Customers keep asking us for a small valve that isolates an ultra-high-vacuum chamber from its pump or vent line. I'd like us to make one: a pneumatic right-angle vacuum valve with two CF16 flanges. Each flange face has to sit 38 mm from the other port's centre line, so it drops into existing pipework, and the customer's bolt holes can be at any angle. It hangs from its flanges in any position. Count on 500 a year.

It should leak less than 1e-9 mbar l/s through the seat or to the outside, and pass at least 4 l/s in molecular flow. During purging it sees up to 5 bar absolute. People bake it at 450 °C open or 350 °C shut, inside a jacket that reaches 120 mm from the side port's centre line toward the actuator. House air is 4 to 5 bar in 8 mm tube, and the controller gives 24 V DC at 0.2 A at most. Power on opens it, power off shuts it. If the air fails too, it must still shut and stay shut against the 5 bar. The controller wants one contact for "open" and one for "shut", with everything electrical on a single connector. Keep it under 370 mm long, 170 mm across and 3.6 kg. We want 5,000 cycles between services, and a service must leave the body bolted in the line.

Works cost should land near 900 euros. We're a turning and milling shop. The biggest bar we can handle is 120 mm, and we have just one welder who is good enough for vacuum work, so go easy on his time.

---

**What 450 °C and 5 bar demand**

The bake rules out rubber anywhere near the vacuum, since FKM gives up near 200 °C. The seat, the body joint and the moving seal all have to be metal. Metal seats need far more force than rubber ones, so the actuator grows out of the seat. The worst cases are:

- sealing at 4 bar air with 5 bar under the disc;
- seat stress at 5 bar air;
- staying shut with no air at all.

**Getting seat force from a small piston**

I aim for about 100 N per millimetre of sealing circle, to be confirmed by test. The ports have a 16 mm bore, and the disc seals on a 21 mm circle, 66 mm round.

A flat seat needs 6.6 kN. At 4 bar that is a bore of about 145 mm, which our 120 mm bar cannot give. The aluminium of a 90 mm actuator weighs about 1.4 kg. Scaled to 145 mm it would take the whole mass limit.

A steep cone multiplies the thrust instead. The seat stands 15° from the axis. The disc is 1 mm thick, dished 15° so that it meets the cone squarely, and its rim is crowned to R10. With friction of 0.1 the multiplier is 1/(sin 15° + 0.1 cos 15°) = 2.8.

A 90 mm piston gives about 2,520 N at 4 bar, after two 6 mm shafts on its cover side take their share, and the springs add 299 N. Line pressure takes 173 N and seal drag about 70 N. The remaining 2,580 N × 2.8 / 66 mm gives 109 N/mm.

The disc hangs on a cross pin with 0.2 mm of float a side, so the cone centres it. The pin's hole crosses only the shank, so the disc itself has no hole to seal. The disc is nickel alloy 625, silvered against cold welding. The seat is 316LN, ground and lapped after welding. The piston keeps 2.6 mm of spare travel when shut, so the seat always takes the thrust.

**Air shuts it, springs back it up**

A spring alone could supply the sealing force, but the valve would then not open. At 4 bar the stem side of the piston gives at most (6,362 − 111) mm² × 0.4 = 2,500 N, less than such a spring.

So the cylinder is double-acting and the springs are light. Two nest inside each other, wound to opposite hands, with 20.6 N/mm together. Their free length is 55 mm, and 40.5 mm when shut, so they push 14.5 × 20.6 = 299 N. Fully open they push 587 N, which the air overcomes easily. Without air and with the cylinder hanging down, the moving parts weigh 5 N against them, and 299 − 173 − 70 − 5 leaves 51 N on the seat.

**A moving seal without rubber**

A sliding stem seal would need rubber or grease in the vacuum. An edge-welded 316L bellows, 25 mm across, seals the stem instead. It is 47 mm long shut and 33 mm open. About 60 folds of 0.15 mm foil share the 14 mm stroke at 0.23 mm each.

Its inside breathes room air along the stem and out through a 7 mm hole in the standoff, beyond the jacket.

Twist would harm the bellows. Its flange therefore stays loose until the body is bolted on, after the cylinder is closed. After that the indicator rod, 23 mm off the axis, keeps the piston from turning.

The flange's rim is clamped between the bonnet and a silvered metal C-ring. Eight M6 screws release the whole insert, and the body stays in the line.

**Keeping the actuator out of the jacket**

A cylinder directly on the bonnet would bake with the body. A 28 by 26 mm stainless tube carries it away, with 123 mm free between its end flanges. Its 1 mm wall takes the cylinder's 3,450 N at 5 bar with 3,450 / 85 = 41 MPa, and 304 yields at about 95 MPa at 450 °C. The vent hole triples the stress to 123 MPa, but at the cool end, where 304 bears about 155 MPa. The nearest bolt heads stand 168 mm from the side port's centre line.

Tube and stem conduct about 11 W from a 450 °C body: 18 W/mK × 405 K × (85 mm² / 123 mm + 111 mm² / 135 mm). The cylinder's 0.044 m² sheds that at about 25 K above the room. This holds if only the body is heated. If the jacket is as hot all the way to 120 mm, just 54 mm of tube stays cool. Tube and stem then pass 18 W/mK × (85 mm² / 54 mm + 111 mm² / 72 mm) = 0.056 W/K against the 0.44 W/K that the cylinder sheds, which puts it 430 × 0.056 / 0.496 = 49 K above the room. The coil's 2.5 W adds up to 6 K. In a 20 °C room the pilot and switches then reach about 75 °C, and they bear 80 °C.

A 2 mm wall with 91 mm free would leave only 22 mm of tube cool and put the cylinder about 125 K above the room, too hot for both. That is why the tube is so thin, and so long that the valve takes nearly all the length that the brief allows.

The stem runs in two bronze bushes about 145 mm apart. The standoff's far face and register are cut after welding, which keeps them in line.

**Controls on the end, not the side**

With the same adapter on the cylinder's side, the pilot's coil plug would reach 118 mm from the axis. With 54 mm of cylinder opposite, that is over 170 mm. They go on the cover instead, beside the switch box.

The pilot is a bought four-way valve with a 2.5 W coil, which draws 0.10 A. Making our own spool valve would eat into the 900 euros, so I make only a drilled adapter block and two hollow screws that both hold the pilot and carry its air. A stainless tube takes the opening air through the cover and the sliding piston, so no pipe runs outside.

A cam on the indicator rod works two microswitches. Two switches, a coil and earth need seven contacts, hence one socket with six poles and earth.

**How 500 a year get made**

- **Vacuum parts:** turned from 316L and 316LN bar, the disc from alloy 625. Ports are welded inside their bores. The seat end's seam is a 2 mm wall welded right through, so no gap is trapped. That is three vacuum seams for our welder. The thin bellows lips are laser welded outside.
- **Cylinder, piston, cover:** turned from 6061 aluminium. The cylinder is 108 mm across, within our bar. Aluminium holds the mass down, and casting tools would not pay at this volume.
- **Sliding parts:** stem, rod and air tube are turned and ground where seals run.
- **Switch box and lid:** moulded in glass-filled PBT. If the tools cost 12,000 euros and last five years, each valve carries about 5 euros, less than milling a box.
- **Bought:** pilot, switches, socket, cable gland, seals, nuts, screws and rings.

**Order of assembly**

1. Slip the bolt rings on the ports, weld ports and seat end, then lap the seat and leak test.
2. Weld the standoff to the bonnet, finish it and press in the bush. Slide in the stem with carrier and bellows.
3. Bolt on the cylinder. Fit the piston and tighten its nut while a spanner holds the carrier's flats.
4. Drop the air tube into the cover and screw the adapter on from inside. Fit springs, cover and retaining ring.
5. Pin the disc on, hold the valve open with air, and bolt on the body with a new C-ring.
6. Wire the socket on the bench, then fit pilot, box, cam and switches. Set the cam with the valve shut under air.

**Check against the brief**

- **Ports:** met. CF16, 38 mm each, with bolt rings that turn.
- **Any position:** met on paper. Even with the whole 31 N at the middle of the cylinder, 261 mm from the axial port's face, the port's stub sees 8,200 N·mm / 209 mm³ = 39 MPa, against about 130 MPa yield at 450 °C.
- **Leak below 1e-9 mbar l/s:** to be tested. It needs air pressure, because the springs alone only hold the disc shut. The plant should watch its air supply as well as the "shut" contact.
- **4 l/s:** to be tested. A 16 mm tube 76 mm long gives 12.1 × 1.6³ / (7.6 + 2.1) = 5.1 l/s, but the open disc still stands across about a third of the side port. More stroke would lengthen bellows and cylinder.
- **Shut without air against 5 bar:** 51 N left on paper, but springs 10% weak would take 30 N of it. The bellows' own force must be added before release; seal drag to be tested.
- **Purging at 5 bar absolute:** met by the body, whose 2 mm wall sees 0.4 × 36 / (2 × 2) = 3.6 MPa. Not shown for the bellows, which needs a pressure rating from its maker.
- **Bake, open and shut:** to be tested. Shut is the harder case, because the seat is loaded while hot. I would bake shut at 4 bar air.
- **Jacket:** it fits, 168 mm against 120. Heated all the way, it brings the pilot and switches to about 75 °C in a 20 °C room, against the 80 °C they bear: not shown, as the cylinder's heat loss is a guess. That leaves only 5 K for a warmer room, so before release both need a temperature test in a jacket heated up to 120 mm.
- **Air and power:** met, 4 to 5 bar in 8 mm tube and 0.10 A; power off shuts it.
- **Contacts and connector:** met. Each switch signals only within about 1 mm of its end of travel, so the cam needs careful setting.
- **Length and width:** met, about 365 mm and 151 mm. The cable loop stands about 16 mm below the cylinder, so the valve is laid down with blocks under its cylinder.
- **Mass:** met by estimate, 3.2 kg.
- **5,000 cycles:** to be tested, and my least certain target. At 5 bar the thrust is about 3,450 N. Without friction that is 202 N/mm on the rim and about 840 MPa of contact pressure, far beyond what 316LN carries elastically. At the disc's hub, 3,450 / (π × 10 × 1 × sin 15°) = 424 MPa, about the yield of annealed alloy 625. Seat and disc will take a set, so both need stronger grades before release, chosen for these stresses at 350 °C. Bellows life is also unproven.
- **Service in the line:** met for the insert. The seat is welded into the body, so a worn one must be lapped through the 27 mm neck, and that tool isn't designed yet.
- **Bar and welder:** met, 108 mm and three vacuum seams.
- **900 euros:** not costed. The bought pilot, aluminium actuator and moulded box serve it, but bought parts and shop hours have to be added up before release.

design.py (build123d, millimetres) builds the pieces and their assembly, and ends with product, the parts list, where each made piece names the folder of its shop programs. Its other words: bodies: what moves as one, the first standing still; joins: how the copies of a body hold; joints: a tree, each at 0 in the pose drawn; stops: copies that meet at the end of a range; followers: pushed along until they touch; springs: their two ends; order: each copy with the way it comes from, and how far; show: about six seconds of the product at work; stands: false if it is held, hung or bolted down; mounted: what a wall, door or bench holds; part_of: the larger machine; yearly: how many are made in a year; spec: the ratings, loads, sizes and flows of such a product; harnesses: wires and cables with their ends, holds and runs, cut to length. Part 1 of 2:

FILE: design.py
"""All-metal right-angle vacuum valve, DN16 CF, with air cylinder, solenoid pilot and position switches. Drawn closed."""
from math import cos, pi, radians, sin, tan

from build123d import *


# Stations along the valve's axis, from the side port's axis
PORT_REACH = 38
SEAM_AT, FLANGE_AT, BONNET_AT, CYLINDER_AT = -14.5, 26, 38, 185
CARRIER_AT, STROKE = -9, 14
EDGE, SLIP, LEAD_IN, LEAD_IN_L = 0.3, 0.05, 0.4, 1.5
M3_CLEAR, M4_CLEAR, M6_CLEAR = 3.4, 4.3, 6.4
M3_WASHER, M4_WASHER, M6_WASHER, M8_WASHER = 0.8, 1.2, 1.6, 1.6

# Rotatable CF16 flange (ISO 3669), the spare gasket and the shipping caps
CF_D, CF_T, CF_RECESS_D, CF_FLOOR, CF_SETBACK = 34, 7.5, 21.4, 1.2, 5.9
CF_HOLES, CF_HOLE_D, CF_CIRCLE, LEAK_GROOVE_W, LEAK_GROOVE = 6, 4.4, 27, 2.5, 1.5
KNIFE_D, KNIFE_DEPTH, KNIFE_ANGLE = 18.3, 0.65, 20
PORT_BORE, PORT_D, PORT_L = 16, 18, 21
GASKET_D, GASKET_T = 21.25, 2
CAP_WALL, CAP_DEPTH = 0.8, 9

# Body, bonnet and standoff
BODY_D, FLANGE_D, BONNET_T, WELD_LIP = 40, 53, 12, 1
BONNET_SCREWS, BONNET_CIRCLE = 8, 42
END_BAND, END_T, END_FLAT_D, END_LIP_D = 5, 7.5, 26, 20
TUBE_D, FOOT_D, FOOT_T, FOOT_BOLTS, FOOT_CIRCLE, VENT_D = 28, 56, 11, 6, 45, 7
CHAMBER_D, NECK_D, SEAL_RECESS_D, SEAL_T, BODY_THREAD = 32, 27, 32, 2, 8
SEAM_BORE, SEAM_STEP_D, SEAM_STEP = 36, 38, 0.5
BONNET_L, TUBE_BORE, TUBE_SOCKET_D, TUBE_SOCKET, FOOT_BORE, FOOT_THREAD = 19, 26, TUBE_D + 0.1, 2, 22, 14

# Metal seat, carrier, bellows and stem
SEAT_ANGLE, SEAT_TOP, SEAT_L, SEAT_COLLAR_D = 15, 5.5, 4.5, 27
DISC_D, DISC_T, DISC_HUB_D, DISC_HUB, CROWN_R = 21, 1, 10, 0.5, 10
SHANK_D, SHANK_L, DISC_FLOAT, PIN_D, PIN_AT, PIN_HOLE_D = 6, 6.5, 0.2, 2.5, 3, 3
NOSE_D, NOSE_FLATS, NOSE_L, PLATE_TOP, CARRIER_L, LAND_VENT_W, LAND_VENT = 14, 12, 5.5, 7.5, 30, 1.5, 0.3
BELLOWS_D, BELLOWS_BORE, BELLOWS_LIP = 25, 13, 0.3
CUP_D, CUP_L, CUP_RIM, CUP_FLOOR = 29, 9, 4.5, 1.5
STEM_D, STEM_PLAY, STEM_THREAD, STEM_FOOT, STEM_TOP = 12, 0.1, 8, 11, 20.5
BUSH_D, BUSH_L, BUSH_COLLAR_D, BUSH_COLLAR, BUSH_SUNK = 15, 8, 18, 1.5, 4.1
BUSH_RING_D, BUSH_RING_T, BUSH_RING_SUNK = 19.1, 1.2, 1.2

# Air cylinder
CYLINDER_D, CYLINDER_L, MOUTH_D, BOSS_D, BOSS_PROUD = 108, 76, 100, 85, 2
BORE, BASE_T, SPARE_TRAVEL, COVER_RIM, COVER_PLAY = 90, 19, 3, 13, 0.3
PISTON_T, PISTON_WEB, PISTON_STOP_D, HUB_HOLE_D = 18, 6.5, 56, 8.1
SPRING_D, SPRING_WIRE, SPRING_FREE, POCKET_D, COVER_POCKET = 36, 3.4, 55, 37, 15
INNER_SPRING_D, INNER_SPRING_WIRE = 28, 2.8
# Grooves as (root diameter, start, width)
STEM_GROOVE, RING_GROOVE = (15.4, 1, 2.65), (102, 66.85, 2.65)
BAND_GROOVE, PISTON_GROOVE, COVER_GROOVE = (87, 2, 6), (84.9, 10.5, 3.8), (95, 4, 4.15)
SLIDE_GROOVE = (8.5, 3, 2)
RAMP_D, RAMP_L = 101.2, 2  # leads the cover's seal out of the ring's groove
RING_GAP, RING_GAP_ANGLE = 22, 233  # the retaining ring's gap passes the adapter's corner
ROD_D, ROD_HOLE_D, ROD_THREAD, ROD_FLATS, ROD_TIP, ROD_TAPER = 6, 6.2, 8, (5, 2, 8), STROKE + 2, 3
AIR_D, AIR_HEAD_D, AIR_HEAD = 4, 10, 1.5
KEY_R, KEY_D, KEY_L, KEY_DEPTH, NOTCH_W, NOTCH = 48, 3, 6, 4, 3.2, 2.5
ROD_Y, ROD_TIP_D, SIGHT_D = 23, 3, 4.5

# Adapter and pilot; heights count from the valve's axis
ADAPTER_FOOT_Y, ADAPTER_IN_Y, ADAPTER_OUT_Y, ADAPTER_L, ADAPTER_FOOT = -14, -16, -32, 29, 6.5
PILOT_LOW, PILOT_HIGH, PILOT_T, PILOT_W = -40, 20, 23, 40
# The pilot feeds its first outlet (stem side, opens) at 24 V and its second (cover side, closes) at rest
OUTLETS, EXHAUSTS, SUPPLY = (0, -20), (6, -11.5), -29
INLETS = (*EXHAUSTS, SUPPLY)
G18, G18_PITCH = 9.73, 0.907  # G1/8, ISO 228
AIR_Y, ADAPTER_SCREWS, ADAPTER_THREAD, COUNTERBORE_D, COUNTERBORE = -24, (10, -10), 12, 8, 6
CROSS_BORE, CROSS_HOLE_D, FOOT_SEAL_D, FOOT_SEAL, BANJO_SEAL_D, BANJO_SEAL = 10, 3, 8, 1.15, 13.2, 1.2
BANJO_L, BANJO_CROSS, PILOT_THREAD = 24, AIR_Y - ADAPTER_IN_Y, 10
BLADES = [(-5.5, 4, 0.8, 6.3), (5.5, 4, 0.8, 6.3), (0, -7, 6.3, 0.8)]
BANJO_HEAD, BANJO_FLATS, HEAD_SCREWS = 3.5, 14, [(-8, 8), (8, -8)]
COIL_Y, COIL_W, COIL_L, COIL_LOW, COIL_HIGH, HEAD_T = -53, 22, 28.5, 36, 66, 11
PLUG_L, PLUG_W, PLUG_H, PLUG_NECK_AT, PLUG_NECK, PLUG_GASKET = 28, 21, 28, 20, 15, 0.6

# Switch box
BOX_L, BOX_W, BOX_Y, BOX_LOW, BOX_RIM, BOX_CORNER = 43, 77, 29, -19, 8.5, 12
EAR_T, EAR_R, LID_T, DRAFT = 4, 4.2, 2.5, 1
SOCKET_PITCH, SOCKET_FLANGE, GLAND_AT, GLAND_PAD, GLAND_L, CABLE_D = 32, 2.8, (9.5, 51), 0.5, 19, 6.5
WALL, SOCKET_HOLE_D, GLAND_BOSS, BOX_THREAD, BOX_SCREWS = 2.2, 16.4, 7.5, 6.5, (ROD_Y - 12, ROD_Y + 12)
SEAT_HOLES = [(ROD_Y, ROD_D + 1), *[(y, M3_CLEAR) for y in BOX_SCREWS]]
CAM_AT, CAM_D, CAM_L, CAM_LAND, CLOSED_CONTACT, OPEN_CONTACT = 17.5, 12, 8, 4, 45, 25
SWITCH_T, SWITCH_PITCH, LEVER_PIVOT, ROLLER, ROLLER_D, LEVER_SWING = 6.4, 9.5, (-7.5, 8.5), (8, 11.6), 4.8, 7

# Wiring; TERMINALS, FORK_AT and the leads' loops count from the middle of their switch, the cable's points from the cover's face
CABLE_L, CABLE_LOOP = 188, [(44, -33, -28), (18, -14, -48), (8, 30, -64)]
CORES_L, CORES_ARCH = 37, [(8, 44, -3), (10, 37, -8), (15, 32, -13)]
CLOSED_LEADS_L, CLOSED_LOOP = (18, 45), [(-10, -8, -14), (-5, -18, -7)]  # before and after the fork
OPEN_LEADS_L, OPEN_LOOP = (11, 27), [(-10, -4, -14)]
PLUG_SEAL_D, PLUG_SEAL, GLAND_THREAD, GLAND_GRIP, JACKET_PROUD = 13.5, 5, 8, GLAND_L - 2, 1
LUG_FOOT, LUG_TOP, LUG_W, LUG_T, LUG_EYE, LUG_EYE_D = 3, 7, 2.4, 0.5, 5.8, 1.4
LUG_ANGLES = {"1": 0, "2": 0, "3": 120, "4": 120, "5": 240, "6": 240, "PE": 120}  # the way each wire leaves the socket
TERMINALS, TAG_EYE_D = {"COM": (-8, -5.5), "NO": (0, -5.5)}, 1
FORK_AT, FORK_W, FORK_T, FORK_H, FORK_SLOT, FORK_SEAT, FORK_MOUTH = (-12, 6), 7, 1.6, 7, 2.4, -14, 0.8

AXIS_H = CYLINDER_D / 2
DISC_FLOOR = -DISC_HUB - DISC_T / cos(radians(SEAT_ANGLE))
RIM_Z = (DISC_FLOOR - DISC_HUB) / 2 - (DISC_D - DISC_HUB_D) / 2 * tan(radians(SEAT_ANGLE))
SEAT_MOUTH_D = DISC_D + 2 * (SEAM_AT + SEAT_TOP - CARRIER_AT - RIM_Z) * tan(radians(SEAT_ANGLE))
SEAT_THROAT_D = SEAT_MOUTH_D - 2 * SEAT_L * tan(radians(SEAT_ANGLE))
BELLOWS_AT, STEM_AT = CARRIER_AT + PLATE_TOP, CARRIER_AT + CARRIER_L
BELLOWS_L, SEAL_RECESS = BONNET_AT + CUP_L - CUP_FLOOR - BELLOWS_AT, CUP_RIM + SEAL_T
CUP_SEAT = CUP_L + 0.1
COLLAR_SEAT = CUP_SEAT + BUSH_COLLAR
FOOT_AT, TUBE_AT = CYLINDER_AT - FOOT_T, BONNET_AT + BONNET_T + WELD_LIP
TUBE_L = FOOT_AT + TUBE_SOCKET - TUBE_AT
VENT_Z = TUBE_L - TUBE_SOCKET - VENT_D / 2 - 1
PISTON_AT = CYLINDER_AT + BASE_T + SPARE_TRAVEL
STEM_L, PISTON_SEAT = PISTON_AT - M8_WASHER - STEM_AT, M8_WASHER + PISTON_WEB
SPRING_AT, ROD_AT = PISTON_AT + PISTON_WEB, PISTON_AT + PISTON_T
COVER_AT, DECK_AT = ROD_AT + STROKE, CYLINDER_AT + CYLINDER_L + BOSS_PROUD
COVER_T, COVER_STEP, SPRING_L = DECK_AT - COVER_AT, COVER_AT - COVER_PLAY - CYLINDER_AT, COVER_AT + COVER_POCKET - SPRING_AT
AIR_TUBE_AT = DECK_AT - AIR_HEAD - SLIP
ROD_L, AIR_TUBE_L = DECK_AT + BOX_L - 0.5 - ROD_AT, DECK_AT - AIR_HEAD - PISTON_AT + 1
PILOT_AT, COIL_FACE, PLUG_UP = ADAPTER_L - PILOT_T / 2, COIL_L - COIL_W / 2, COIL_HIGH - COIL_LOW - PLUG_H / 2


def circle(diameter, count, start=0):
    """Evenly spaced places on a bolt circle."""
    turns = [radians(start + 360 * k / count) for k in range(count)]
    return [(diameter / 2 * cos(a), diameter / 2 * sin(a)) for a in turns]


def beside_cam(angle):
    """A switch's place when its roller, pressed, meets the end of the cam's land at this angle."""
    roller = Vector(CAM_LAND / 2, -CAM_D / 2) + Vector(0, -ROLLER_D / 2).rotate(Axis.Z, angle)
    return Pos(roller - Vector(ROLLER))


CF_PLACES = circle(CF_CIRCLE, CF_HOLES)
BONNET_PLACES = circle(BONNET_CIRCLE, BONNET_SCREWS, 180 / BONNET_SCREWS)
FOOT_PLACES = circle(FOOT_CIRCLE, FOOT_BOLTS)
LID_PLACES = [(x, BOX_Y + side * (BOX_W / 2 - EAR_R)) for x in (EAR_R, BOX_L - EAR_R) for side in (-1, 1)]
SWITCHES = [Pos(CAM_AT, ROD_Y) * Rot(0, 0, 180) * beside_cam(CLOSED_CONTACT), Pos(CAM_AT + STROKE, ROD_Y) * beside_cam(OPEN_CONTACT)]
POST_PLACES = [tuple((switch * Pos(side * SWITCH_PITCH / 2, 0)).position)[:2] for switch in SWITCHES for side in (-1, 1)]
SOCKET_PLACES = [(BOX_L / 2 + side * SOCKET_PITCH / 2, ROD_Y) for side in (-1, 1)]
PIN_PLACES = circle(9, 6, -30) + [(0, 0)]
LUGS = {pin: Pos(*p) * Rot(0, 0, angle) for p, (pin, angle) in zip(PIN_PLACES, LUG_ANGLES.items())}
CUT = Mode.SUBTRACT


def turn(*corners, mode=Mode.ADD):
    """Revolves an outline of (diameter, z) corners about Z."""
    with BuildSketch(Plane.XZ) as half:
        Polygon(*[(d / 2, z) for d, z in corners], align=None)
    revolve(half.sketch, Axis.Z, mode=mode)


def rounds(d, start, end, places=((0, 0),), plane=Plane.XY, mode=Mode.ADD, taper=0):
    """A round boss at each place, from start to end along the plane's normal."""
    with BuildSketch(plane.offset(start)) as circles:
        with Locations(*places):
            Circle(d / 2)
    extrude(circles.sketch, end - start, mode=mode, taper=taper)


def holes(d, start, end, places=((0, 0),), plane=Plane.XY):
    rounds(d, start, end, places, plane, CUT)


def tapped(d, pitch, depth, face, way, places=((0, 0),)):
    """Blind threads along Z, with the core hole one and a half pitches deeper."""
    holes(d, face, face + way * depth, places)
    holes(d - pitch, face, face + way * (depth + 1.5 * pitch), places)


def groove(face_d, root_d, start, width):
    turn((face_d, start), (root_d, start), (root_d, start + width), (face_d, start + width), mode=CUT)


def block(xs, ys, zs, corner=0, mode=Mode.ADD, taper=0):
    """A block between two values of x, y and z, its upright corners rounded."""
    with BuildSketch(Plane.XY.offset(zs[0])) as plan:
        with Locations((sum(xs) / 2, sum(ys) / 2)):
            Rectangle(abs(xs[1] - xs[0]), abs(ys[1] - ys[0]))
        if corner:
            fillet(plan.vertices(), corner)
    extrude(plan.sketch, zs[1] - zs[0], mode=mode, taper=taper)


def hexagon(flats, low, high):
    """A hexagon with chamfered corners; the first feature of its piece."""
    with BuildSketch(Plane.XY.offset(low)) as plan:
        RegularPolygon(flats / 2, 6, major_radius=False)
    extrude(plan.sketch, high - low)
    over, drop = 1.2 * flats, 0.06 * flats
    turn((0, low), (flats - 0.1, low), (over, low + drop), (over, high - drop), (flats - 0.1, high), (0, high), mode=Mode.INTERSECT)


def spanner_flats(across, start, end):
    for side in (-1, 1):
        block((-across, across), (side * across / 2, side * across), (start, end), mode=CUT)


def rims(piece, *corners):
    """The round edges about Z at these (diameter, z) corners."""
    return [e for e in piece.edges().filter_by(GeomType.CIRCLE) for d, z in corners
            if abs(2 * e.radius - d) < 0.11 and (e.arc_center - Vector(0, 0, z)).length < 0.01]


def span(width, middle=0):
    return middle - width / 2, middle + width / 2


# ---- Vacuum section

def make_body():
    """The wall thins to 2 at the seam, so that the weld goes right through and melts the locating step with it."""
    recess, step = BONNET_AT - SEAL_RECESS, SEAM_AT + SEAM_STEP
    with BuildPart() as body:
        turn((SEAM_STEP_D, SEAM_AT), (BODY_D, SEAM_AT), (BODY_D, FLANGE_AT), (FLANGE_D, FLANGE_AT), (FLANGE_D, BONNET_AT),
             (SEAL_RECESS_D, BONNET_AT), (SEAL_RECESS_D, recess), (NECK_D, recess), (NECK_D, FLANGE_AT - 2), (CHAMBER_D, FLANGE_AT - 6),
             (CHAMBER_D, step + 4.5), (SEAM_BORE, step + 2.5), (SEAM_BORE, step), (SEAM_STEP_D, step))
        fillet(rims(body, (BODY_D, FLANGE_AT)), 1.5)
        chamfer(rims(body, (FLANGE_D, FLANGE_AT), (FLANGE_D, BONNET_AT), (SEAL_RECESS_D, BONNET_AT), (NECK_D, recess)), EDGE)
        chamfer(rims(body, (SEAM_STEP_D, SEAM_AT)), EDGE / 2)
        holes(PORT_BORE, 0, -BODY_D, plane=Plane.YZ)
        holes(PORT_D, PORT_L - PORT_REACH, -BODY_D, plane=Plane.YZ)
        tapped(6, 1, BODY_THREAD, BONNET_AT, -1, BONNET_PLACES)
    return body.part


def make_seat_end():
    """Closes the body; z = 0 is the weld seam. The cone is the valve's seat, ground and lapped after welding."""
    shoulder, throat, lip, step = PORT_L - PORT_REACH - SEAM_AT, SEAT_TOP - SEAT_L, -END_T - WELD_LIP, SEAM_STEP_D - SLIP
    with BuildPart() as end:
        turn((PORT_D, lip), (END_LIP_D, lip), (END_LIP_D, -END_T), (END_FLAT_D, -END_T), (BODY_D, -END_BAND), (BODY_D, 0),
             (step, 0), (step, SEAM_STEP), (SEAT_COLLAR_D + 3, SEAM_STEP), (SEAT_COLLAR_D, SEAT_TOP), (SEAT_MOUTH_D, SEAT_TOP),
             (SEAT_THROAT_D, throat), (PORT_BORE, throat - 2), (PORT_BORE, shoulder), (PORT_D, shoulder))
        chamfer(rims(end, (BODY_D, 0), (step, SEAM_STEP)), EDGE / 2)
    return end.part


def make_port():
    """Stub with the CF16 knife edge; z = 0 is the flange face."""
    # The weld bead at the side port's root is not drawn
    collar, slope = CF_RECESS_D - 0.1, tan(radians(KNIFE_ANGLE))
    with BuildPart() as port:
        turn((PORT_BORE, CF_FLOOR), (KNIFE_D - 2 * (CF_FLOOR - KNIFE_DEPTH) * slope, CF_FLOOR), (KNIFE_D, KNIFE_DEPTH),
             (collar, KNIFE_DEPTH + (collar - KNIFE_D) / 2 * slope), (collar, CF_SETBACK),
             (PORT_D - SLIP, CF_SETBACK), (PORT_D - SLIP, PORT_L), (PORT_BORE, PORT_L))
        chamfer(rims(port, (PORT_D, PORT_L)), EDGE)
    return port.part


def make_bolt_ring():
    """Loose ring of the rotatable CF16 flange, with its leak-test grooves."""
    with BuildPart() as ring:
        turn((CF_RECESS_D, 0), (CF_D, 0), (CF_D, CF_T), (PORT_D + 0.6, CF_T), (PORT_D + 0.6, CF_SETBACK), (CF_RECESS_D, CF_SETBACK))
        chamfer(rims(ring, (CF_D, 0), (CF_D, CF_T)), EDGE)
        holes(CF_HOLE_D, 0, CF_T, CF_PLACES)
        block(span(LEAK_GROOVE_W), span(CF_D), (0, LEAK_GROOVE), mode=CUT)
    return ring.part


def make_sealing_disc():
    # Dished square to the seat: thrust spreads the crowned rim, which rolls on the cone and presses with three times the thrust.
    # It has no hole to seal, and its shank hangs on the carrier's pin with play, so that the cone centres it
    rim, along = Vector(DISC_D / 2, RIM_Z), Vector(1, 0).rotate(Axis.Z, -SEAT_ANGLE)
    back, front = (rim - along * (DISC_T ** 2 / 8 / CROWN_R) + along.rotate(Axis.Z, side) * DISC_T / 2 for side in (90, -90))
    with BuildPart() as disc:
        with BuildSketch(Plane.XZ) as half:
            with BuildLine():
                Polyline(back, (DISC_HUB_D / 2, -DISC_HUB), (DISC_HUB_D / 2, 0), (0, 0), (0, DISC_FLOOR), (DISC_HUB_D / 2, DISC_FLOOR), front)
                ThreePointArc(front, rim, back)
            make_face()
            fillet(half.vertices().sort_by(Axis.X)[-2:], EDGE / 2)
            fillet(half.vertices().sort_by_distance((DISC_HUB_D / 2, -DISC_HUB))[0], DISC_HUB)
        revolve(axis=Axis.Z)
        rounds(SHANK_D, 0, SHANK_L)
        chamfer(rims(disc, (SHANK_D, SHANK_L)), EDGE)
        holes(PIN_HOLE_D, -SHANK_D, SHANK_D, [(0, PIN_AT)], Plane.XZ)
    return disc.part


def make_carrier():
    """The disc's hub bears on z = 0, and the bellows is welded to the plate's thin rim. The flats hold against the piston nut."""
    socket = SHANK_D + 2 * DISC_FLOAT
    with BuildPart() as carrier:
        turn((0, 0), (NOSE_D, 0), (NOSE_D, NOSE_L), (BELLOWS_D, PLATE_TOP - BELLOWS_LIP), (BELLOWS_D, PLATE_TOP),
             (STEM_D, PLATE_TOP), (STEM_D, CARRIER_L), (0, CARRIER_L))
        holes(socket, 0, SHANK_L + 0.5)
        chamfer(rims(carrier, (STEM_D, CARRIER_L), (socket, 0)), EDGE)
        spanner_flats(NOSE_FLATS, 0, NOSE_L - 0.1)
        holes(PIN_D - 0.02, -NOSE_D, NOSE_D, [(0, PIN_AT)], Plane.XZ)
        block((0, NOSE_D), span(LAND_VENT_W), (0, LAND_VENT), mode=CUT)  # vents the socket
        tapped(STEM_THREAD, 1.25, STEM_FOOT + 2, CARRIER_L, -1)
    return carrier.part


def make_bellows():
    # Edge welded; drawn as its envelope
    return make_ring(BELLOWS_BORE, BELLOWS_D, BELLOWS_L)


def make_bellows_flange():
    # Its rim centres the bonnet in the body and presses the C-ring; the bellows is welded to the lip round the hole in its floor.
    # It turns freely until the body is bolted on, last, so neither the piston's nut nor its angle twists the bellows
    rim, cup, floor = SEAL_RECESS_D - SLIP, CUP_D - SLIP, CUP_L - CUP_FLOOR
    with BuildPart() as flange:
        turn((NECK_D, -CUP_RIM), (rim, -CUP_RIM), (rim, 0), (cup, 0), (cup, CUP_L), (BELLOWS_BORE, CUP_L), (BELLOWS_BORE, floor), (NECK_D, floor))
        chamfer(rims(flange, (rim, -CUP_RIM), (cup, CUP_L)), EDGE)
        chamfer(rims(flange, (BELLOWS_BORE, CUP_L)), CUP_FLOOR - BELLOWS_LIP)
    return flange.part


def make_bonnet():
    """The guide bush goes in from the open front, where the bellows flange then shuts its collar in. The hub locates the standoff tube."""
    hub, shoulder = TUBE_BORE - 0.2, BONNET_T + WELD_LIP
    with BuildPart() as bonnet:
        turn((CUP_D, 0), (FLANGE_D, 0), (FLANGE_D, BONNET_T), (TUBE_D + 3, BONNET_T), (TUBE_D + 1, shoulder), (hub, shoulder), (hub, BONNET_L),
             (BUSH_D, BONNET_L), (BUSH_D, COLLAR_SEAT), (BUSH_COLLAR_D, COLLAR_SEAT), (BUSH_COLLAR_D, CUP_SEAT), (CUP_D, CUP_SEAT))
        chamfer(rims(bonnet, (FLANGE_D, 0), (FLANGE_D, BONNET_T), (CUP_D, 0), (BUSH_D, COLLAR_SEAT), (hub, BONNET_L)), EDGE)
        holes(M6_CLEAR, 0, BONNET_T, BONNET_PLACES)
    return bonnet.part


# ---- Standoff and actuator

def make_standoff_tube():
    with BuildPart() as tube:
        rounds(TUBE_D, 0, TUBE_L)
        holes(TUBE_BORE, 0, TUBE_L)
        chamfer(rims(tube, (TUBE_D, 0), (TUBE_BORE, 0), (TUBE_D, TUBE_L)), EDGE)
        holes(VENT_D, 0, -TUBE_D, [(0, VENT_Z)], Plane.XZ)
    return tube.part


def make_standoff_flange(stock=0):
    """Face and register are cut after welding, so that both bushes lie in line."""
    bore, face = FOOT_BORE - 2 * stock, FOOT_T + stock
    with BuildPart() as flange:
        turn((TUBE_SOCKET_D, 0), (FOOT_D, 0), (FOOT_D, face), (bore, face), (bore, TUBE_SOCKET), (TUBE_SOCKET_D, TUBE_SOCKET))
        chamfer(rims(flange, (FOOT_D, 0)), EDGE)
        chamfer(rims(flange, (FOOT_D, face)), EDGE + stock)
        holes(M6_CLEAR, 0, face, FOOT_PLACES)
    return flange.part


def make_stem():
    """M8 at both ends, with a lead-in for the stem seal. The bellows breathes through the play in the bush."""
    d, top = STEM_D - STEM_PLAY, STEM_L + STEM_TOP
    with BuildPart() as stem:
        turn((0, 0), (d, 0), (d, STEM_L - LEAD_IN_L), (d - 2 * LEAD_IN, STEM_L), (0, STEM_L))
        rounds(STEM_THREAD, -STEM_FOOT, top)
        chamfer(rims(stem, (STEM_THREAD, -STEM_FOOT), (STEM_THREAD, top)), 0.8)
        chamfer(rims(stem, (d, 0)), EDGE)
        groove(STEM_THREAD, 6.2, -2.5, 2.5)
    return stem.part


def make_guide_bush():
    with BuildPart() as bush:
        rounds(BUSH_D + 0.04, -BUSH_L, 0)
        rounds(BUSH_COLLAR_D - 0.2, 0, BUSH_COLLAR)
        holes(STEM_D, -BUSH_L, BUSH_COLLAR)
        chamfer(rims(bush, (BUSH_D, -BUSH_L), (STEM_D, -BUSH_L)), EDGE)
        groove(BUSH_D + 1, BUSH_D - 0.4, -1.1, 1.1)
    return bush.part


def make_cylinder():
    """A snap ring over the sunk collar keeps the bush in when a bake eases its press fit."""
    spigot, bush_end, ring_at = FOOT_BORE - SLIP, BASE_T - BUSH_SUNK - BUSH_L, RING_GROOVE[1]
    with BuildPart() as cylinder:
        turn((0, -3), (spigot, -3), (spigot, 0), (CYLINDER_D, 0), (CYLINDER_D, CYLINDER_L), (MOUTH_D + 1.5, CYLINDER_L),
             (MOUTH_D, CYLINDER_L - 2), (MOUTH_D, COVER_STEP), (BORE + 1.5, COVER_STEP), (BORE, COVER_STEP - 2), (BORE, BASE_T), (0, BASE_T))
        fillet(rims(cylinder, (CYLINDER_D, 0), (CYLINDER_D, CYLINDER_L)), 1.5)
        chamfer(rims(cylinder, (spigot, -3)), EDGE)
        holes(STEM_D + 0.2, -3, BASE_T)
        holes(BUSH_D - 0.25, BASE_T, bush_end - 1.5)
        holes(BUSH_D, BASE_T, bush_end - 0.5)
        holes(BUSH_COLLAR_D, BASE_T, BASE_T - BUSH_SUNK)
        groove(BUSH_COLLAR_D, BUSH_RING_D, BASE_T - BUSH_RING_SUNK, -BUSH_RING_T - 0.1)
        groove(STEM_D, *STEM_GROOVE)
        groove(MOUTH_D, *RING_GROOVE)
        turn((MOUTH_D, ring_at), (RAMP_D, ring_at), (MOUTH_D, ring_at - RAMP_L), mode=CUT)
        holes(KEY_D, COVER_STEP, COVER_STEP - KEY_DEPTH, [(KEY_R, 0)])
        tapped(6, 1, FOOT_THREAD, 0, 1, FOOT_PLACES)
    return cylinder.part


def slide_hole(y, top):
    """A hole with an O-ring groove, for the air tube or the indicator rod."""
    root, below, width = SLIDE_GROOVE
    holes(ROD_HOLE_D, 0, top, [(y, 0)])
    holes(root, top - below, top - below - width, [(y, 0)])


def make_piston():
    """The raised ring round the spring pocket is the opening stop."""
    d, rim = BORE - 0.4, PISTON_T - 1
    with BuildPart() as piston:
        turn((HUB_HOLE_D, 0), (d, 0), (d, rim), (PISTON_STOP_D + 2, rim), (PISTON_STOP_D, PISTON_T), (POCKET_D, PISTON_T),
             (POCKET_D, PISTON_WEB), (HUB_HOLE_D, PISTON_WEB))
        chamfer(rims(piston, (d, 0), (d, rim), (HUB_HOLE_D, 0)), EDGE)
        holes(STEM_THREAD + 2.4, PISTON_WEB - 2, PISTON_WEB)
        groove(BORE, *BAND_GROOVE)
        groove(BORE, *PISTON_GROOVE)
        slide_hole(AIR_Y, PISTON_T)
        tapped(4, 0.7, ROD_THREAD + 1.5, PISTON_T, -1, [(ROD_Y, 0)])
    return piston.part


def make_cover():
    # A pin in the notch keeps the cover from turning and so from twisting the bellows
    d = MOUTH_D - 0.1
    with BuildPart() as cover:
        turn((0, COVER_POCKET), (POCKET_D, COVER_POCKET), (POCKET_D, 0), (d, 0), (d, COVER_RIM), (BOSS_D, COVER_RIM),
             (BOSS_D, COVER_T), (0, COVER_T))
        chamfer(rims(cover, (d, 0), (BOSS_D, COVER_T)), 0.5)
        groove(MOUTH_D, *COVER_GROOVE)
        block((KEY_R - NOTCH_W / 2, MOUTH_D), span(NOTCH_W), (0, NOTCH), KEY_D / 2, CUT)
        slide_hole(ROD_Y, COVER_T)
        slide_hole(AIR_Y, COVER_T)
        holes(AIR_HEAD_D + 0.3, COVER_T, COVER_T - AIR_HEAD - SLIP, [(AIR_Y, 0)])
        holes(AIR_D, 0, COVER_T, [(AIR_Y, OUTLETS[1])])
        holes(M4_CLEAR, 0, COVER_T, [(AIR_Y, h) for h in ADAPTER_SCREWS])
        holes(COUNTERBORE_D, 0, COUNTERBORE, [(AIR_Y, h) for h in ADAPTER_SCREWS])
        tapped(3, 0.5, BOX_THREAD, COVER_T, -1, [(y, 0) for y in BOX_SCREWS])
    return cover.part


def make_air_tube():
    # Feeds the stem side through cover and piston; its head is shut in under the adapter
    d = ROD_D - SLIP
    with BuildPart() as tube:
        turn((0, 0), (d, 0), (d, LEAD_IN_L - AIR_TUBE_L), (d - 2 * LEAD_IN, -AIR_TUBE_L), (0, -AIR_TUBE_L))
        rounds(AIR_HEAD_D, 0, AIR_HEAD)
        holes(AIR_D, -AIR_TUBE_L, AIR_HEAD)
    return tube.part


def make_closing_spring():
    # The cylinder is double-acting, and air makes the seat tight; without air the springs only shut the valve against line pressure
    # Drawn as its envelope
    return make_ring(SPRING_D - 2 * SPRING_WIRE, SPRING_D, SPRING_L)


def make_inner_spring():
    # Nests in the closing spring and shares its load; wound to the other hand, so that the coils cannot mesh
    # Drawn as its envelope
    return make_ring(INNER_SPRING_D - 2 * INNER_SPRING_WIRE, INNER_SPRING_D, SPRING_L)


# ---- Controls

def make_adapter():
    """Leads the pilot's two G1/8 outlets to the cover; every mouth has a recess for a face O-ring."""
    crossings = [(h, PILOT_AT) for h in OUTLETS]
    with BuildPart() as adapter:
        block((ADAPTER_OUT_Y, ADAPTER_IN_Y), (PILOT_LOW, PILOT_HIGH), (0, ADAPTER_L))
        block((ADAPTER_OUT_Y, ADAPTER_FOOT_Y), (PILOT_LOW, PILOT_HIGH), (0, ADAPTER_FOOT))
        holes(CROSS_BORE, ADAPTER_OUT_Y, ADAPTER_IN_Y, crossings, Plane.YZ)
        holes(BANJO_SEAL_D, ADAPTER_OUT_Y, ADAPTER_OUT_Y + BANJO_SEAL, crossings, Plane.YZ)
        holes(BANJO_SEAL_D, ADAPTER_IN_Y, ADAPTER_IN_Y - BANJO_SEAL, crossings, Plane.YZ)
        holes(AIR_D, 0, PILOT_AT, [(AIR_Y, h) for h in OUTLETS])
        holes(FOOT_SEAL_D, 0, FOOT_SEAL, [(AIR_Y, h) for h in OUTLETS + ADAPTER_SCREWS])
        tapped(4, 0.7, ADAPTER_THREAD, 0, 1, [(AIR_Y, h) for h in ADAPTER_SCREWS])
    return adapter.part


def make_hollow_screw():
    """G1/8: holds the pilot and carries its air. The whole hexagon bears, round the O-ring's recess."""
    with BuildPart() as screw:
        hexagon(BANJO_FLATS, -1, BANJO_HEAD)
        split(bisect_by=Plane.XY)
        rounds(G18, -BANJO_L, 0)
        chamfer(rims(screw, (G18, -BANJO_L)), 0.7)
        groove(G18, 7.5, BANJO_CROSS - 3, 6)
        holes(AIR_D, -BANJO_L, BANJO_CROSS + 2)
        holes(CROSS_HOLE_D, -G18, G18, [(0, BANJO_CROSS)], Plane.YZ)
    return screw.part


def make_indicator_rod():
    """M4 in the piston; the tip stands out of the box when the valve is open."""
    neck = ROD_L - ROD_TIP
    with BuildPart() as rod:
        turn((0, -ROD_THREAD), (4, -ROD_THREAD), (4, 0), (ROD_D - SLIP, 0), (ROD_D - SLIP, neck - ROD_TAPER), (ROD_TIP_D, neck),
             (ROD_TIP_D, ROD_L), (0, ROD_L))
        chamfer(rims(rod, (4, -ROD_THREAD), (ROD_TIP_D, ROD_L)), 0.5)
        groove(4, 3, -1.6, 1.6)
        spanner_flats(*ROD_FLATS)
    return rod.part


def make_cam():
    """Set with the valve shut: the closed switch's roller stands on the ramp, and lets go after a millimetre of lift."""
    with BuildPart() as cam:
        turn((ROD_D, -CAM_L / 2), (ROD_D + 2, -CAM_L / 2), (CAM_D, -CAM_LAND / 2), (CAM_D, CAM_LAND / 2), (ROD_D + 2, CAM_L / 2), (ROD_D, CAM_L / 2))
        holes(3, 0, -CAM_D, plane=Plane.XZ)
    return cam.part


def box_plan(inset):
    """The box's eight-sided outline at its rim."""
    with BuildSketch(Plane.XY.offset(BOX_RIM)) as plan:
        with Locations((BOX_L / 2, BOX_Y)):
            Rectangle(BOX_L - 2 * inset, BOX_W - 2 * inset)
        chamfer(plan.vertices(), BOX_CORNER - 0.6 * inset)
    return plan.sketch


def make_box_outside():
    """x = 0 lies on the cover and has no draft; y and z count from the valve's axis."""
    with BuildPart() as outside:
        extrude(box_plan(0), BOX_LOW - BOX_RIM, taper=DRAFT)
        fillet(outside.edges().group_by(Axis.Z)[0].filter_by(lambda e: e.center().X > 1), 0.6)
        block((0, BOX_L), span(BOX_W, BOX_Y), (BOX_RIM, BOX_RIM - EAR_T), EAR_R, taper=DRAFT)
        with BuildSketch(Plane.YZ):
            with Locations((BOX_Y, (BOX_LOW + BOX_RIM) / 2)):
                Trapezoid(BOX_W - 2 * BOX_CORNER, BOX_RIM - BOX_LOW, 90 - DRAFT, rotation=180)
        extrude(amount=1)
        rounds(17, BOX_LOW, BOX_LOW - GLAND_PAD, [GLAND_AT])
    return outside.part


def make_lead_fork():
    # Stands on the box's floor and pinches the sleeve of a switch's leads by 0.3, which keeps them away from cam and lever
    floor = BOX_LOW + WALL
    with BuildPart() as fork:
        block(span(FORK_W), span(FORK_T), (floor, floor + FORK_H), 0.5, taper=DRAFT)
        block(span(FORK_SLOT), span(FORK_W), (FORK_SEAT, floor + FORK_H), mode=CUT, taper=-DRAFT / 2)
        holes(FORK_SLOT, *span(FORK_W), [(0, FORK_SEAT)], Plane.XZ)
        chamfer(fork.edges().filter_by(Axis.Y).sort_by_distance((0, 0, floor + FORK_H))[:2], FORK_MOUTH)
    return fork.part


def make_switch_box(drilled=True):
    floor = BOX_LOW + WALL
    with BuildPart() as box:
        add(make_box_outside())
        room = extrude(box_plan(WALL), floor - BOX_RIM, taper=DRAFT, mode=Mode.PRIVATE)
        add(room.fillet(0.7, room.edges().filter_by(lambda e: e.center().Z < 0)), mode=CUT)
        rounds(5, floor, -SWITCH_T / 2, POST_PLACES, taper=DRAFT)
        rounds(1.9, -SWITCH_T / 2, floor, POST_PLACES, mode=CUT, taper=DRAFT / 2)
        add([switch * Pos(*FORK_AT) * make_lead_fork() for switch in SWITCHES])
        rounds(16, floor, BOX_LOW + GLAND_BOSS, [GLAND_AT], taper=DRAFT)
        holes(10, BOX_LOW - GLAND_PAD, BOX_LOW + GLAND_BOSS, [GLAND_AT])
        holes(SOCKET_HOLE_D, BOX_LOW, floor, [(BOX_L / 2, ROD_Y)])
        holes(2.8, BOX_LOW, floor, SOCKET_PLACES)
        holes(4, BOX_RIM - EAR_T, BOX_RIM, LID_PLACES)
        for y, d in SEAT_HOLES:
            holes(d, 0, 2 * WALL, [(y, 0)], Plane.YZ)
        if drilled:
            holes(SIGHT_D, BOX_L - 2 * WALL, BOX_L, [(ROD_Y, 0)], Plane.YZ)
            holes(12, BOX_LOW - GLAND_PAD, BOX_LOW + GLAND_BOSS, [GLAND_AT])  # M12 x 1.5, EN 60423
    return box.part


def make_box_lid():
    with BuildPart() as lid:
        block((0, BOX_L), span(BOX_W, BOX_Y), (0, LID_T), EAR_R, taper=DRAFT)
        fillet(lid.edges().group_by(Axis.Z)[-1], 0.6)
        with Locations(*[(x, y, LID_T) for x, y in LID_PLACES]):
            CounterSinkHole(1.7, 3.15, counter_sink_angle=90)
    return lid.part


# ---- Bought parts

def make_ring(bore, d, length):
    with BuildPart() as ring:
        turn((bore, 0), (d, 0), (d, length), (bore, length))
    return ring.part


def make_split_ring(bore, d, length, gap):
    with BuildPart() as ring:
        add(make_ring(bore, d, length))
        block((0, d), span(gap), (0, length), mode=CUT)
    return ring.part


def make_o_ring(bore, cord):
    # Drawn as sold, not squeezed
    with BuildPart() as ring:
        Torus((bore + cord) / 2, cord / 2)
    return ring.part


def make_c_ring(recess_d, depth):
    # Drawn solid and as squeezed into its recess
    with BuildPart() as seal:
        add(make_ring(recess_d - 2.2 * depth, recess_d - 0.1, depth))
        fillet(seal.edges().filter_by(GeomType.CIRCLE), 0.4 * depth)
    return seal.part


def make_cap():
    d = CF_D + 2 * CAP_WALL
    with BuildPart() as cap:
        rounds(d, -CAP_WALL, CAP_DEPTH)
        rounds(d + 0.8, -CAP_WALL, 0)
        rounds(d + 1.4, CAP_DEPTH - 1.5, CAP_DEPTH)
        holes(CF_D - 0.2, 0, CAP_DEPTH)
    return cap.part


def make_socket_screw(d, length, head_d, key, knurls=0):
    with BuildPart() as screw:
        rounds(d, -length, 0)
        rounds(head_d, 0, d)
        chamfer(rims(screw, (d, -length), (head_d, d)), d / 10)
        with BuildSketch(Plane.XY.offset(d)):
            RegularPolygon(key / 2, 6, major_radius=False)
        extrude(amount=-0.55 * d, mode=CUT)
        if knurls:
            with BuildSketch():
                with PolarLocations(head_d / 2, knurls):
                    Rectangle(0.3, 0.3, rotation=45)
            extrude(amount=d, mode=CUT)
    return screw.part


def make_hexagon_bolt(d, length, flats, head_t):
    with BuildPart() as bolt:
        hexagon(flats, 0, head_t)
        rounds(d, -length, 0)
        chamfer(rims(bolt, (d, -length)), d / 10)
    return bolt.part


def make_disc_pin():
    with BuildPart() as pin:
        rounds(PIN_D, 0, NOSE_FLATS)
        chamfer(pin.edges().filter_by(GeomType.CIRCLE), PIN_D / 10)
    return pin.part


def make_piston_nut():
    with BuildPart() as nut:
        hexagon(13, 0, 6.5)
        rounds(12.2, 6.5, 8, taper=30)
        holes(STEM_THREAD, 0, 8)
    return nut.part

def make_set_screw():
    with BuildPart() as screw:
        rounds(3, -4, 0)
        chamfer(rims(screw, (3, -4)), 0.35)
        with BuildSketch():
            RegularPolygon(0.75, 6, major_radius=False)
        extrude(amount=-1.5, mode=CUT)
    return screw.part


def make_pan_screw(d, length, head_d, head_t):
    with BuildPart() as screw:
        rounds(d, -length, 0)
        rounds(head_d, 0, head_t)
        fillet(rims(screw, (head_d, head_t)), head_t / 2)
        chamfer(rims(screw, (d, -length)), d / 4)
        block(span(d), span(0.5), (head_t / 2, head_t), mode=CUT)
        block(span(0.5), span(d), (head_t / 2, head_t), mode=CUT)
    return screw.part


def make_lid_screw():
    with BuildPart() as screw:
        turn((0, -6), (3, -6), (3, -1.65), (5.6, -0.35), (5.6, 0), (0, 0))
        block(span(6), span(0.8), (-0.7, 0), mode=CUT)
    return screw.part


def make_pilot_body():
    """The ports' axes lie in x = 0: two outlets on the adapter; opposite, two open exhausts and, at the end, the supply."""
    front = ADAPTER_OUT_Y - PILOT_W
    with BuildPart() as pilot:
        block(span(PILOT_T), (front, ADAPTER_OUT_Y), (PILOT_LOW, PILOT_HIGH))
        chamfer(pilot.edges(), 0.4)
        holes(G18, -ADAPTER_OUT_Y, PILOT_THREAD - ADAPTER_OUT_Y, [(0, h) for h in OUTLETS], Plane.XZ)
        holes(G18, -front, -front - PILOT_THREAD, [(0, h) for h in INLETS], Plane.XZ)
        holes(5, *span(PILOT_T), [(front + 6, -3), (ADAPTER_OUT_Y - 5.5, -28.5)], Plane.YZ)
        holes(3, PILOT_HIGH - 6, PILOT_HIGH, [(x, COIL_Y + y) for x, y in HEAD_SCREWS])
    return pilot.part


def make_pilot_head():
    with BuildPart() as head:
        block(span(COIL_W), span(COIL_W), (0, HEAD_T), 1)
        rounds(16, HEAD_T, COIL_LOW - PILOT_HIGH)
        holes(8, COIL_LOW - PILOT_HIGH - 10, COIL_LOW - PILOT_HIGH)
        holes(5, COIL_W / 2 - 6, COIL_W / 2, [(0, HEAD_T / 2)], Plane.XZ)
        holes(3.2, 0, HEAD_T, HEAD_SCREWS)
    return head.part


def make_override():
    with BuildPart() as knob:
        rounds(7, 0, 3.5)
        rounds(5, -6, 0)
        chamfer(rims(knob, (7, 3.5)), 0.4)
        block(span(7), span(1), (2.5, 3.5), mode=CUT)
    return knob.part


def make_core_tube():
    top = COIL_HIGH - COIL_LOW + 6
    with BuildPart() as tube:
        rounds(8, -8, top)
        holes(4.2, top - 12, top)
        chamfer(rims(tube, (8, top), (4.2, top)), 0.5)
    return tube.part


def make_coil():
    with BuildPart() as coil:
        block((-COIL_W / 2, COIL_FACE), span(COIL_W), (0, COIL_HIGH - COIL_LOW))
        fillet(coil.edges().filter_by(Axis.Z).group_by(Axis.X)[0], 3)
        holes(8.1, 0, COIL_HIGH)
        holes(3, COIL_FACE - 6, COIL_FACE, [(0, PLUG_UP)], Plane.YZ)
        for y, z, wide, high in BLADES:
            block((COIL_FACE, COIL_FACE + 8), span(wide, y), span(high, PLUG_UP + z))
    return coil.part


def make_rating_plate():
    with BuildPart() as plate:
        block((1 - COIL_W / 2, COIL_FACE - 1), span(COIL_W - 2), (0, 0.4), 2.5)
        holes(8.2, 0, 0.4)
    return plate.part


def make_coil_nut():
    with BuildPart() as nut:
        hexagon(13, 0.8, 5)
        rounds(15.5, 0, 0.8)
        holes(8, 0, 5)
    return nut.part


def blade_slots():
    holes(3.2, -PLUG_GASKET, PLUG_L, plane=Plane.YZ)
    for y, z, wide, high in BLADES:
        block((-PLUG_GASKET, 9), span(wide, y), span(high, z), mode=CUT)


def make_coil_plug():
    """Industrial form B; the origin is the middle of its face on the coil. The nut squeezes a rubber ring in the neck onto the cable."""
    # Its three screw terminals are not drawn
    mouth = -PLUG_H / 2 - PLUG_NECK
    with BuildPart() as plug:
        block((0, PLUG_L), span(PLUG_W), span(PLUG_H))
        fillet(plug.edges().filter_by(lambda e: e.center().X > 0.1), 1.5)
        for k in range(9):
            block(span(1, 6.5 + 2 * k), span(PLUG_W + 0.8), span(PLUG_H - 9))
        block((0, PLUG_L - 2), span(0.3), (0, PLUG_H / 2 + 0.15))  # parting seam
        rounds(17, -PLUG_H / 2 + 2, mouth, [(PLUG_NECK_AT, 0)])
        block(span(7, PLUG_NECK_AT), span(PLUG_W - 1), (2 - PLUG_H / 2, 3 - PLUG_H / 2 - PLUG_NECK))
        holes(PLUG_SEAL_D, mouth, mouth + PLUG_SEAL, [(PLUG_NECK_AT, 0)])
        holes(6.5, PLUG_L - 4, PLUG_L, plane=Plane.YZ)
        blade_slots()
    return plug.part


def make_plug_gasket():
    with BuildPart() as gasket:
        block((-PLUG_GASKET, 0), span(PLUG_W), span(PLUG_H))
        blade_slots()
    return gasket.part


def make_plug_nut():
    with BuildPart() as nut:
        rounds(18, -4, 0)
        holes(10, -4, 0, circle(25.6, 6))
        holes(CABLE_D + 3, -4, 0)
    return nut.part


def make_air_fitting():
    with BuildPart() as fitting:
        hexagon(14, 1.5, 9)
        rounds(13, 0, 11.5)
        rounds(G18, -7, 0)
        chamfer(rims(fitting, (13, 11.5)), 1)
        holes(8, 2, 11.5)
        holes(6, -7, 2)
    return fitting.part


def make_gland():
    with BuildPart() as gland:
        hexagon(15, 0, GLAND_L - 6)
        groove(20, 12, 3, 2)
        rounds(14.6, GLAND_L - 6, GLAND_L)
        fillet(rims(gland, (14.6, GLAND_L)), 3)
        rounds(12, -GLAND_THREAD, 0)
        holes(CABLE_D, -GLAND_THREAD, GLAND_L)
    return gland.part


def make_socket():
    """Six poles and earth; the flange, tapped M2.5 as sold, bears on z = 0 and the solder lugs point up."""
    ears = [(side * SOCKET_PITCH / 2, 0) for side in (-1, 1)]
    with BuildPart() as socket:
        with BuildSketch() as flange:
            Polygon((21.5, 0), (0, 21), (-21.5, 0), (0, -21), align=None)
            fillet(flange.vertices().filter_by(lambda v: abs(v.X) < 1), 14.5)
            fillet(flange.vertices().filter_by(lambda v: abs(v.Y) < 1), 4)
        extrude(amount=-SOCKET_FLANGE)
        rounds(24, -SOCKET_FLANGE, -5)
        rounds(21.5, -5, -12)
        for z in (-7, -9, -11):
            groove(22, 20, z, 1)
        rounds(17.5, -12, -14)
        holes(13.5, -4, -14)
        rounds(SOCKET_HOLE_D - 0.4, 0, LUG_FOOT)
        holes(2.5, -SOCKET_FLANGE, 0, ears)
        holes(1.5, -4, LUG_FOOT, PIN_PLACES)
    return socket.part


def make_socket_pin():
    with BuildPart() as pin:
        rounds(1.5, -12, LUG_FOOT)
        fillet(rims(pin, (1.5, -12)), 0.6)
        block(span(LUG_W), span(LUG_T), (LUG_FOOT, LUG_TOP))
        holes(LUG_EYE_D, *span(LUG_T), [(0, LUG_EYE)], Plane.XZ)
    return pin.part


def make_switch():
    """Subminiature size, DIN 41635 B; the origin lies between its two holes."""
    with BuildPart() as switch:
        block(span(20), (-3, 7), span(SWITCH_T))
        block(span(4, LEVER_PIVOT[0]), (7, LEVER_PIVOT[1] + 1.5), span(SWITCH_T))
        block(span(20), (7, 12), span(4.2), mode=CUT)
        holes(1.3, *span(SWITCH_T), [LEVER_PIVOT])
        holes(2.4, *span(SWITCH_T), [(x, 0) for x in span(SWITCH_PITCH)])
        for x, y in TERMINALS.values():
            block(span(0.6, x), (y - 1, -3), span(2))
            holes(TAG_EYE_D, *span(0.6, x), [(y, 0)], Plane.YZ)
    return switch.part


def make_switch_lever():
    """Roller lever, about its pivot."""
    roller = Vector(ROLLER) - Vector(LEVER_PIVOT)
    with BuildPart() as lever:
        with BuildSketch():
            SlotCenterPoint(roller / 2, roller, 0.5)
            with Locations(roller):
                Circle(ROLLER_D / 2)
        extrude(amount=2, both=True)
        rounds(1.2, *span(SWITCH_T))
    return lever.part


# ---- Places

def axial(station, y=0, height=0):
    """On or beside the valve's axis, with the piece's z toward the actuator."""
    return Pos(station, y, AXIS_H + height) * Location(Plane.YZ)


def point(place, *local):
    return list((place * Pos(*local)).position)


FLIP = Rot(180, 0, 0)
PORTS = [axial(-PORT_REACH), Pos(0, -PORT_REACH, AXIS_H) * Rot(-90, 0, 0)]
BUSHES = [axial(BONNET_AT + COLLAR_SEAT) * FLIP, axial(CYLINDER_AT + BASE_T - BUSH_SUNK)]
DECK = Pos(DECK_AT, 0, AXIS_H)
PILOT = DECK * Pos(PILOT_AT, 0, 0)
COIL = PILOT * Pos(0, COIL_Y, 0)
OVERRIDE = COIL * Pos(0, -COIL_W / 2, PILOT_HIGH + HEAD_T / 2) * Rot(90, 0, 0)
PLUG = COIL * Pos(COIL_FACE + PLUG_GASKET, 0, COIL_HIGH - PLUG_H / 2)
PLUG_NUT = PLUG * Pos(PLUG_NECK_AT, 0, -PLUG_H / 2 - PLUG_NECK)
SOCKET = DECK * Pos(BOX_L / 2, ROD_Y, BOX_LOW)
GLAND = DECK * Pos(*GLAND_AT, BOX_LOW - GLAND_PAD) * FLIP
SEAT_WALL = WALL + (BOX_RIM + 3.5) * tan(radians(DRAFT))


def middle(groove_sizes):
    return groove_sizes[1] + groove_sizes[2] / 2


if __name__ == "__main__":
    port, bolt_ring, cap, bush, hollow_screw = make_port(), make_bolt_ring(), make_cap(), make_guide_bush(), make_hollow_screw()
    lock_washer, bonnet_screw, bolt = make_split_ring(6.1, 9.9, M6_WASHER, 0.5), make_socket_screw(6, 20, 10, 5, knurls=24), make_hexagon_bolt(6, 25, 10, 4)
    slide_seal, foot_seal, banjo_seal = make_o_ring(6, 1.5), make_o_ring(5, 1.5), make_o_ring(10, 1.5)
    small_lock_washer, bush_ring = make_split_ring(4.1, 7, M4_WASHER, 0.4), make_split_ring(BUSH_RING_D - 3.5, BUSH_RING_D, BUSH_RING_T, 4)
    switch, lever = make_switch(), make_switch_lever()
    assembly = Compound(children=[
        axial(0) * make_body(),  # Body-1
        axial(SEAM_AT) * make_seat_end(),  # Seat end-1
        *[place * port for place in PORTS],  # Port
        *[place * bolt_ring for place in PORTS],  # Bolt ring
        PORTS[0] * Pos(0, 0, KNIFE_DEPTH - GASKET_T) * make_ring(PORT_BORE, GASKET_D, GASKET_T),  # Port gasket-1
        PORTS[0] * Pos(0, 0, KNIFE_DEPTH - GASKET_T) * cap,  # Cap-1
        PORTS[1] * cap,  # Cap-2
        axial(CARRIER_AT) * make_sealing_disc(),  # Sealing disc-1
        axial(CARRIER_AT + PIN_AT, 0, NOSE_FLATS / 2) * Rot(90, 0, 0) * make_disc_pin(),  # Disc pin-1
        axial(CARRIER_AT) * make_carrier(),  # Carrier-1
        axial(BELLOWS_AT) * make_bellows(),  # Bellows-1
        axial(BONNET_AT - SEAL_RECESS) * make_c_ring(SEAL_RECESS_D, SEAL_T),  # Bonnet seal-1
        axial(BONNET_AT) * make_bellows_flange(),  # Bellows flange-1
        axial(BONNET_AT) * make_bonnet(),  # Bonnet-1
        *[axial(BONNET_AT + BONNET_T, *p) * lock_washer for p in BONNET_PLACES],  # Lock washer
        *[axial(BONNET_AT + BONNET_T + M6_WASHER, *p) * bonnet_screw for p in BONNET_PLACES],  # Bonnet screw
        axial(TUBE_AT) * make_standoff_tube(),  # Standoff tube-1
        axial(FOOT_AT) * make_standoff_flange(),  # Standoff flange-1
        *[axial(FOOT_AT, *p) * FLIP * lock_washer for p in FOOT_PLACES],  # Lock washer
        *[axial(FOOT_AT - M6_WASHER, *p) * FLIP * bolt for p in FOOT_PLACES],  # Cylinder bolt
        axial(STEM_AT) * make_stem(),  # Stem-1
        *[place * bush for place in BUSHES],  # Guide bush
        axial(CYLINDER_AT + BASE_T - BUSH_RING_SUNK) * FLIP * bush_ring,  # Bush ring-1
        axial(CYLINDER_AT) * make_cylinder(),  # Cylinder-1
        axial(CYLINDER_AT + middle(STEM_GROOVE)) * make_o_ring(12, 2),  # Stem seal-1
        axial(PISTON_AT) * make_piston(),  # Piston-1
        axial(PISTON_AT + BAND_GROOVE[1] + 0.1) * make_split_ring(BAND_GROOVE[0], BORE - 0.1, BAND_GROOVE[2] - 0.2, 2),  # Guide band-1
        axial(PISTON_AT + middle(PISTON_GROOVE)) * make_o_ring(84, 3),  # Piston seal-1
        axial(SPRING_AT - 1) * make_o_ring(7.5, 1.5),  # Hub seal-1
        *[axial(station) * make_ring(8.4, 16, M8_WASHER) for station in (PISTON_AT - M8_WASHER, SPRING_AT)],  # Piston washer
        axial(SPRING_AT + M8_WASHER) * make_piston_nut(),  # Piston nut-1
        axial(SPRING_AT) * make_closing_spring(),  # Closing spring-1
        axial(SPRING_AT) * make_inner_spring(),  # Inner spring-1
        axial(ROD_AT, ROD_Y) * make_indicator_rod(),  # Indicator rod-1
        axial(COVER_AT) * make_cover(),  # Cover-1
        axial(CYLINDER_AT + COVER_STEP - KEY_DEPTH, KEY_R) * make_split_ring(KEY_D - 1.2, KEY_D + 0.05, KEY_L, 0.3),  # Cover pin-1
        axial(COVER_AT + middle(COVER_GROOVE)) * make_o_ring(94.5, 3),  # Cover seal-1
        axial(COVER_AT + COVER_RIM) * Rot(0, 0, RING_GAP_ANGLE) * make_split_ring(RING_GROOVE[0] - 6.8, RING_GROOVE[0], 2.5, RING_GAP),  # Retaining ring-1
        axial(AIR_TUBE_AT, AIR_Y) * make_air_tube(),  # Air tube-1
        axial(ROD_AT - middle(SLIDE_GROOVE), AIR_Y) * slide_seal,  # Slide seal-1
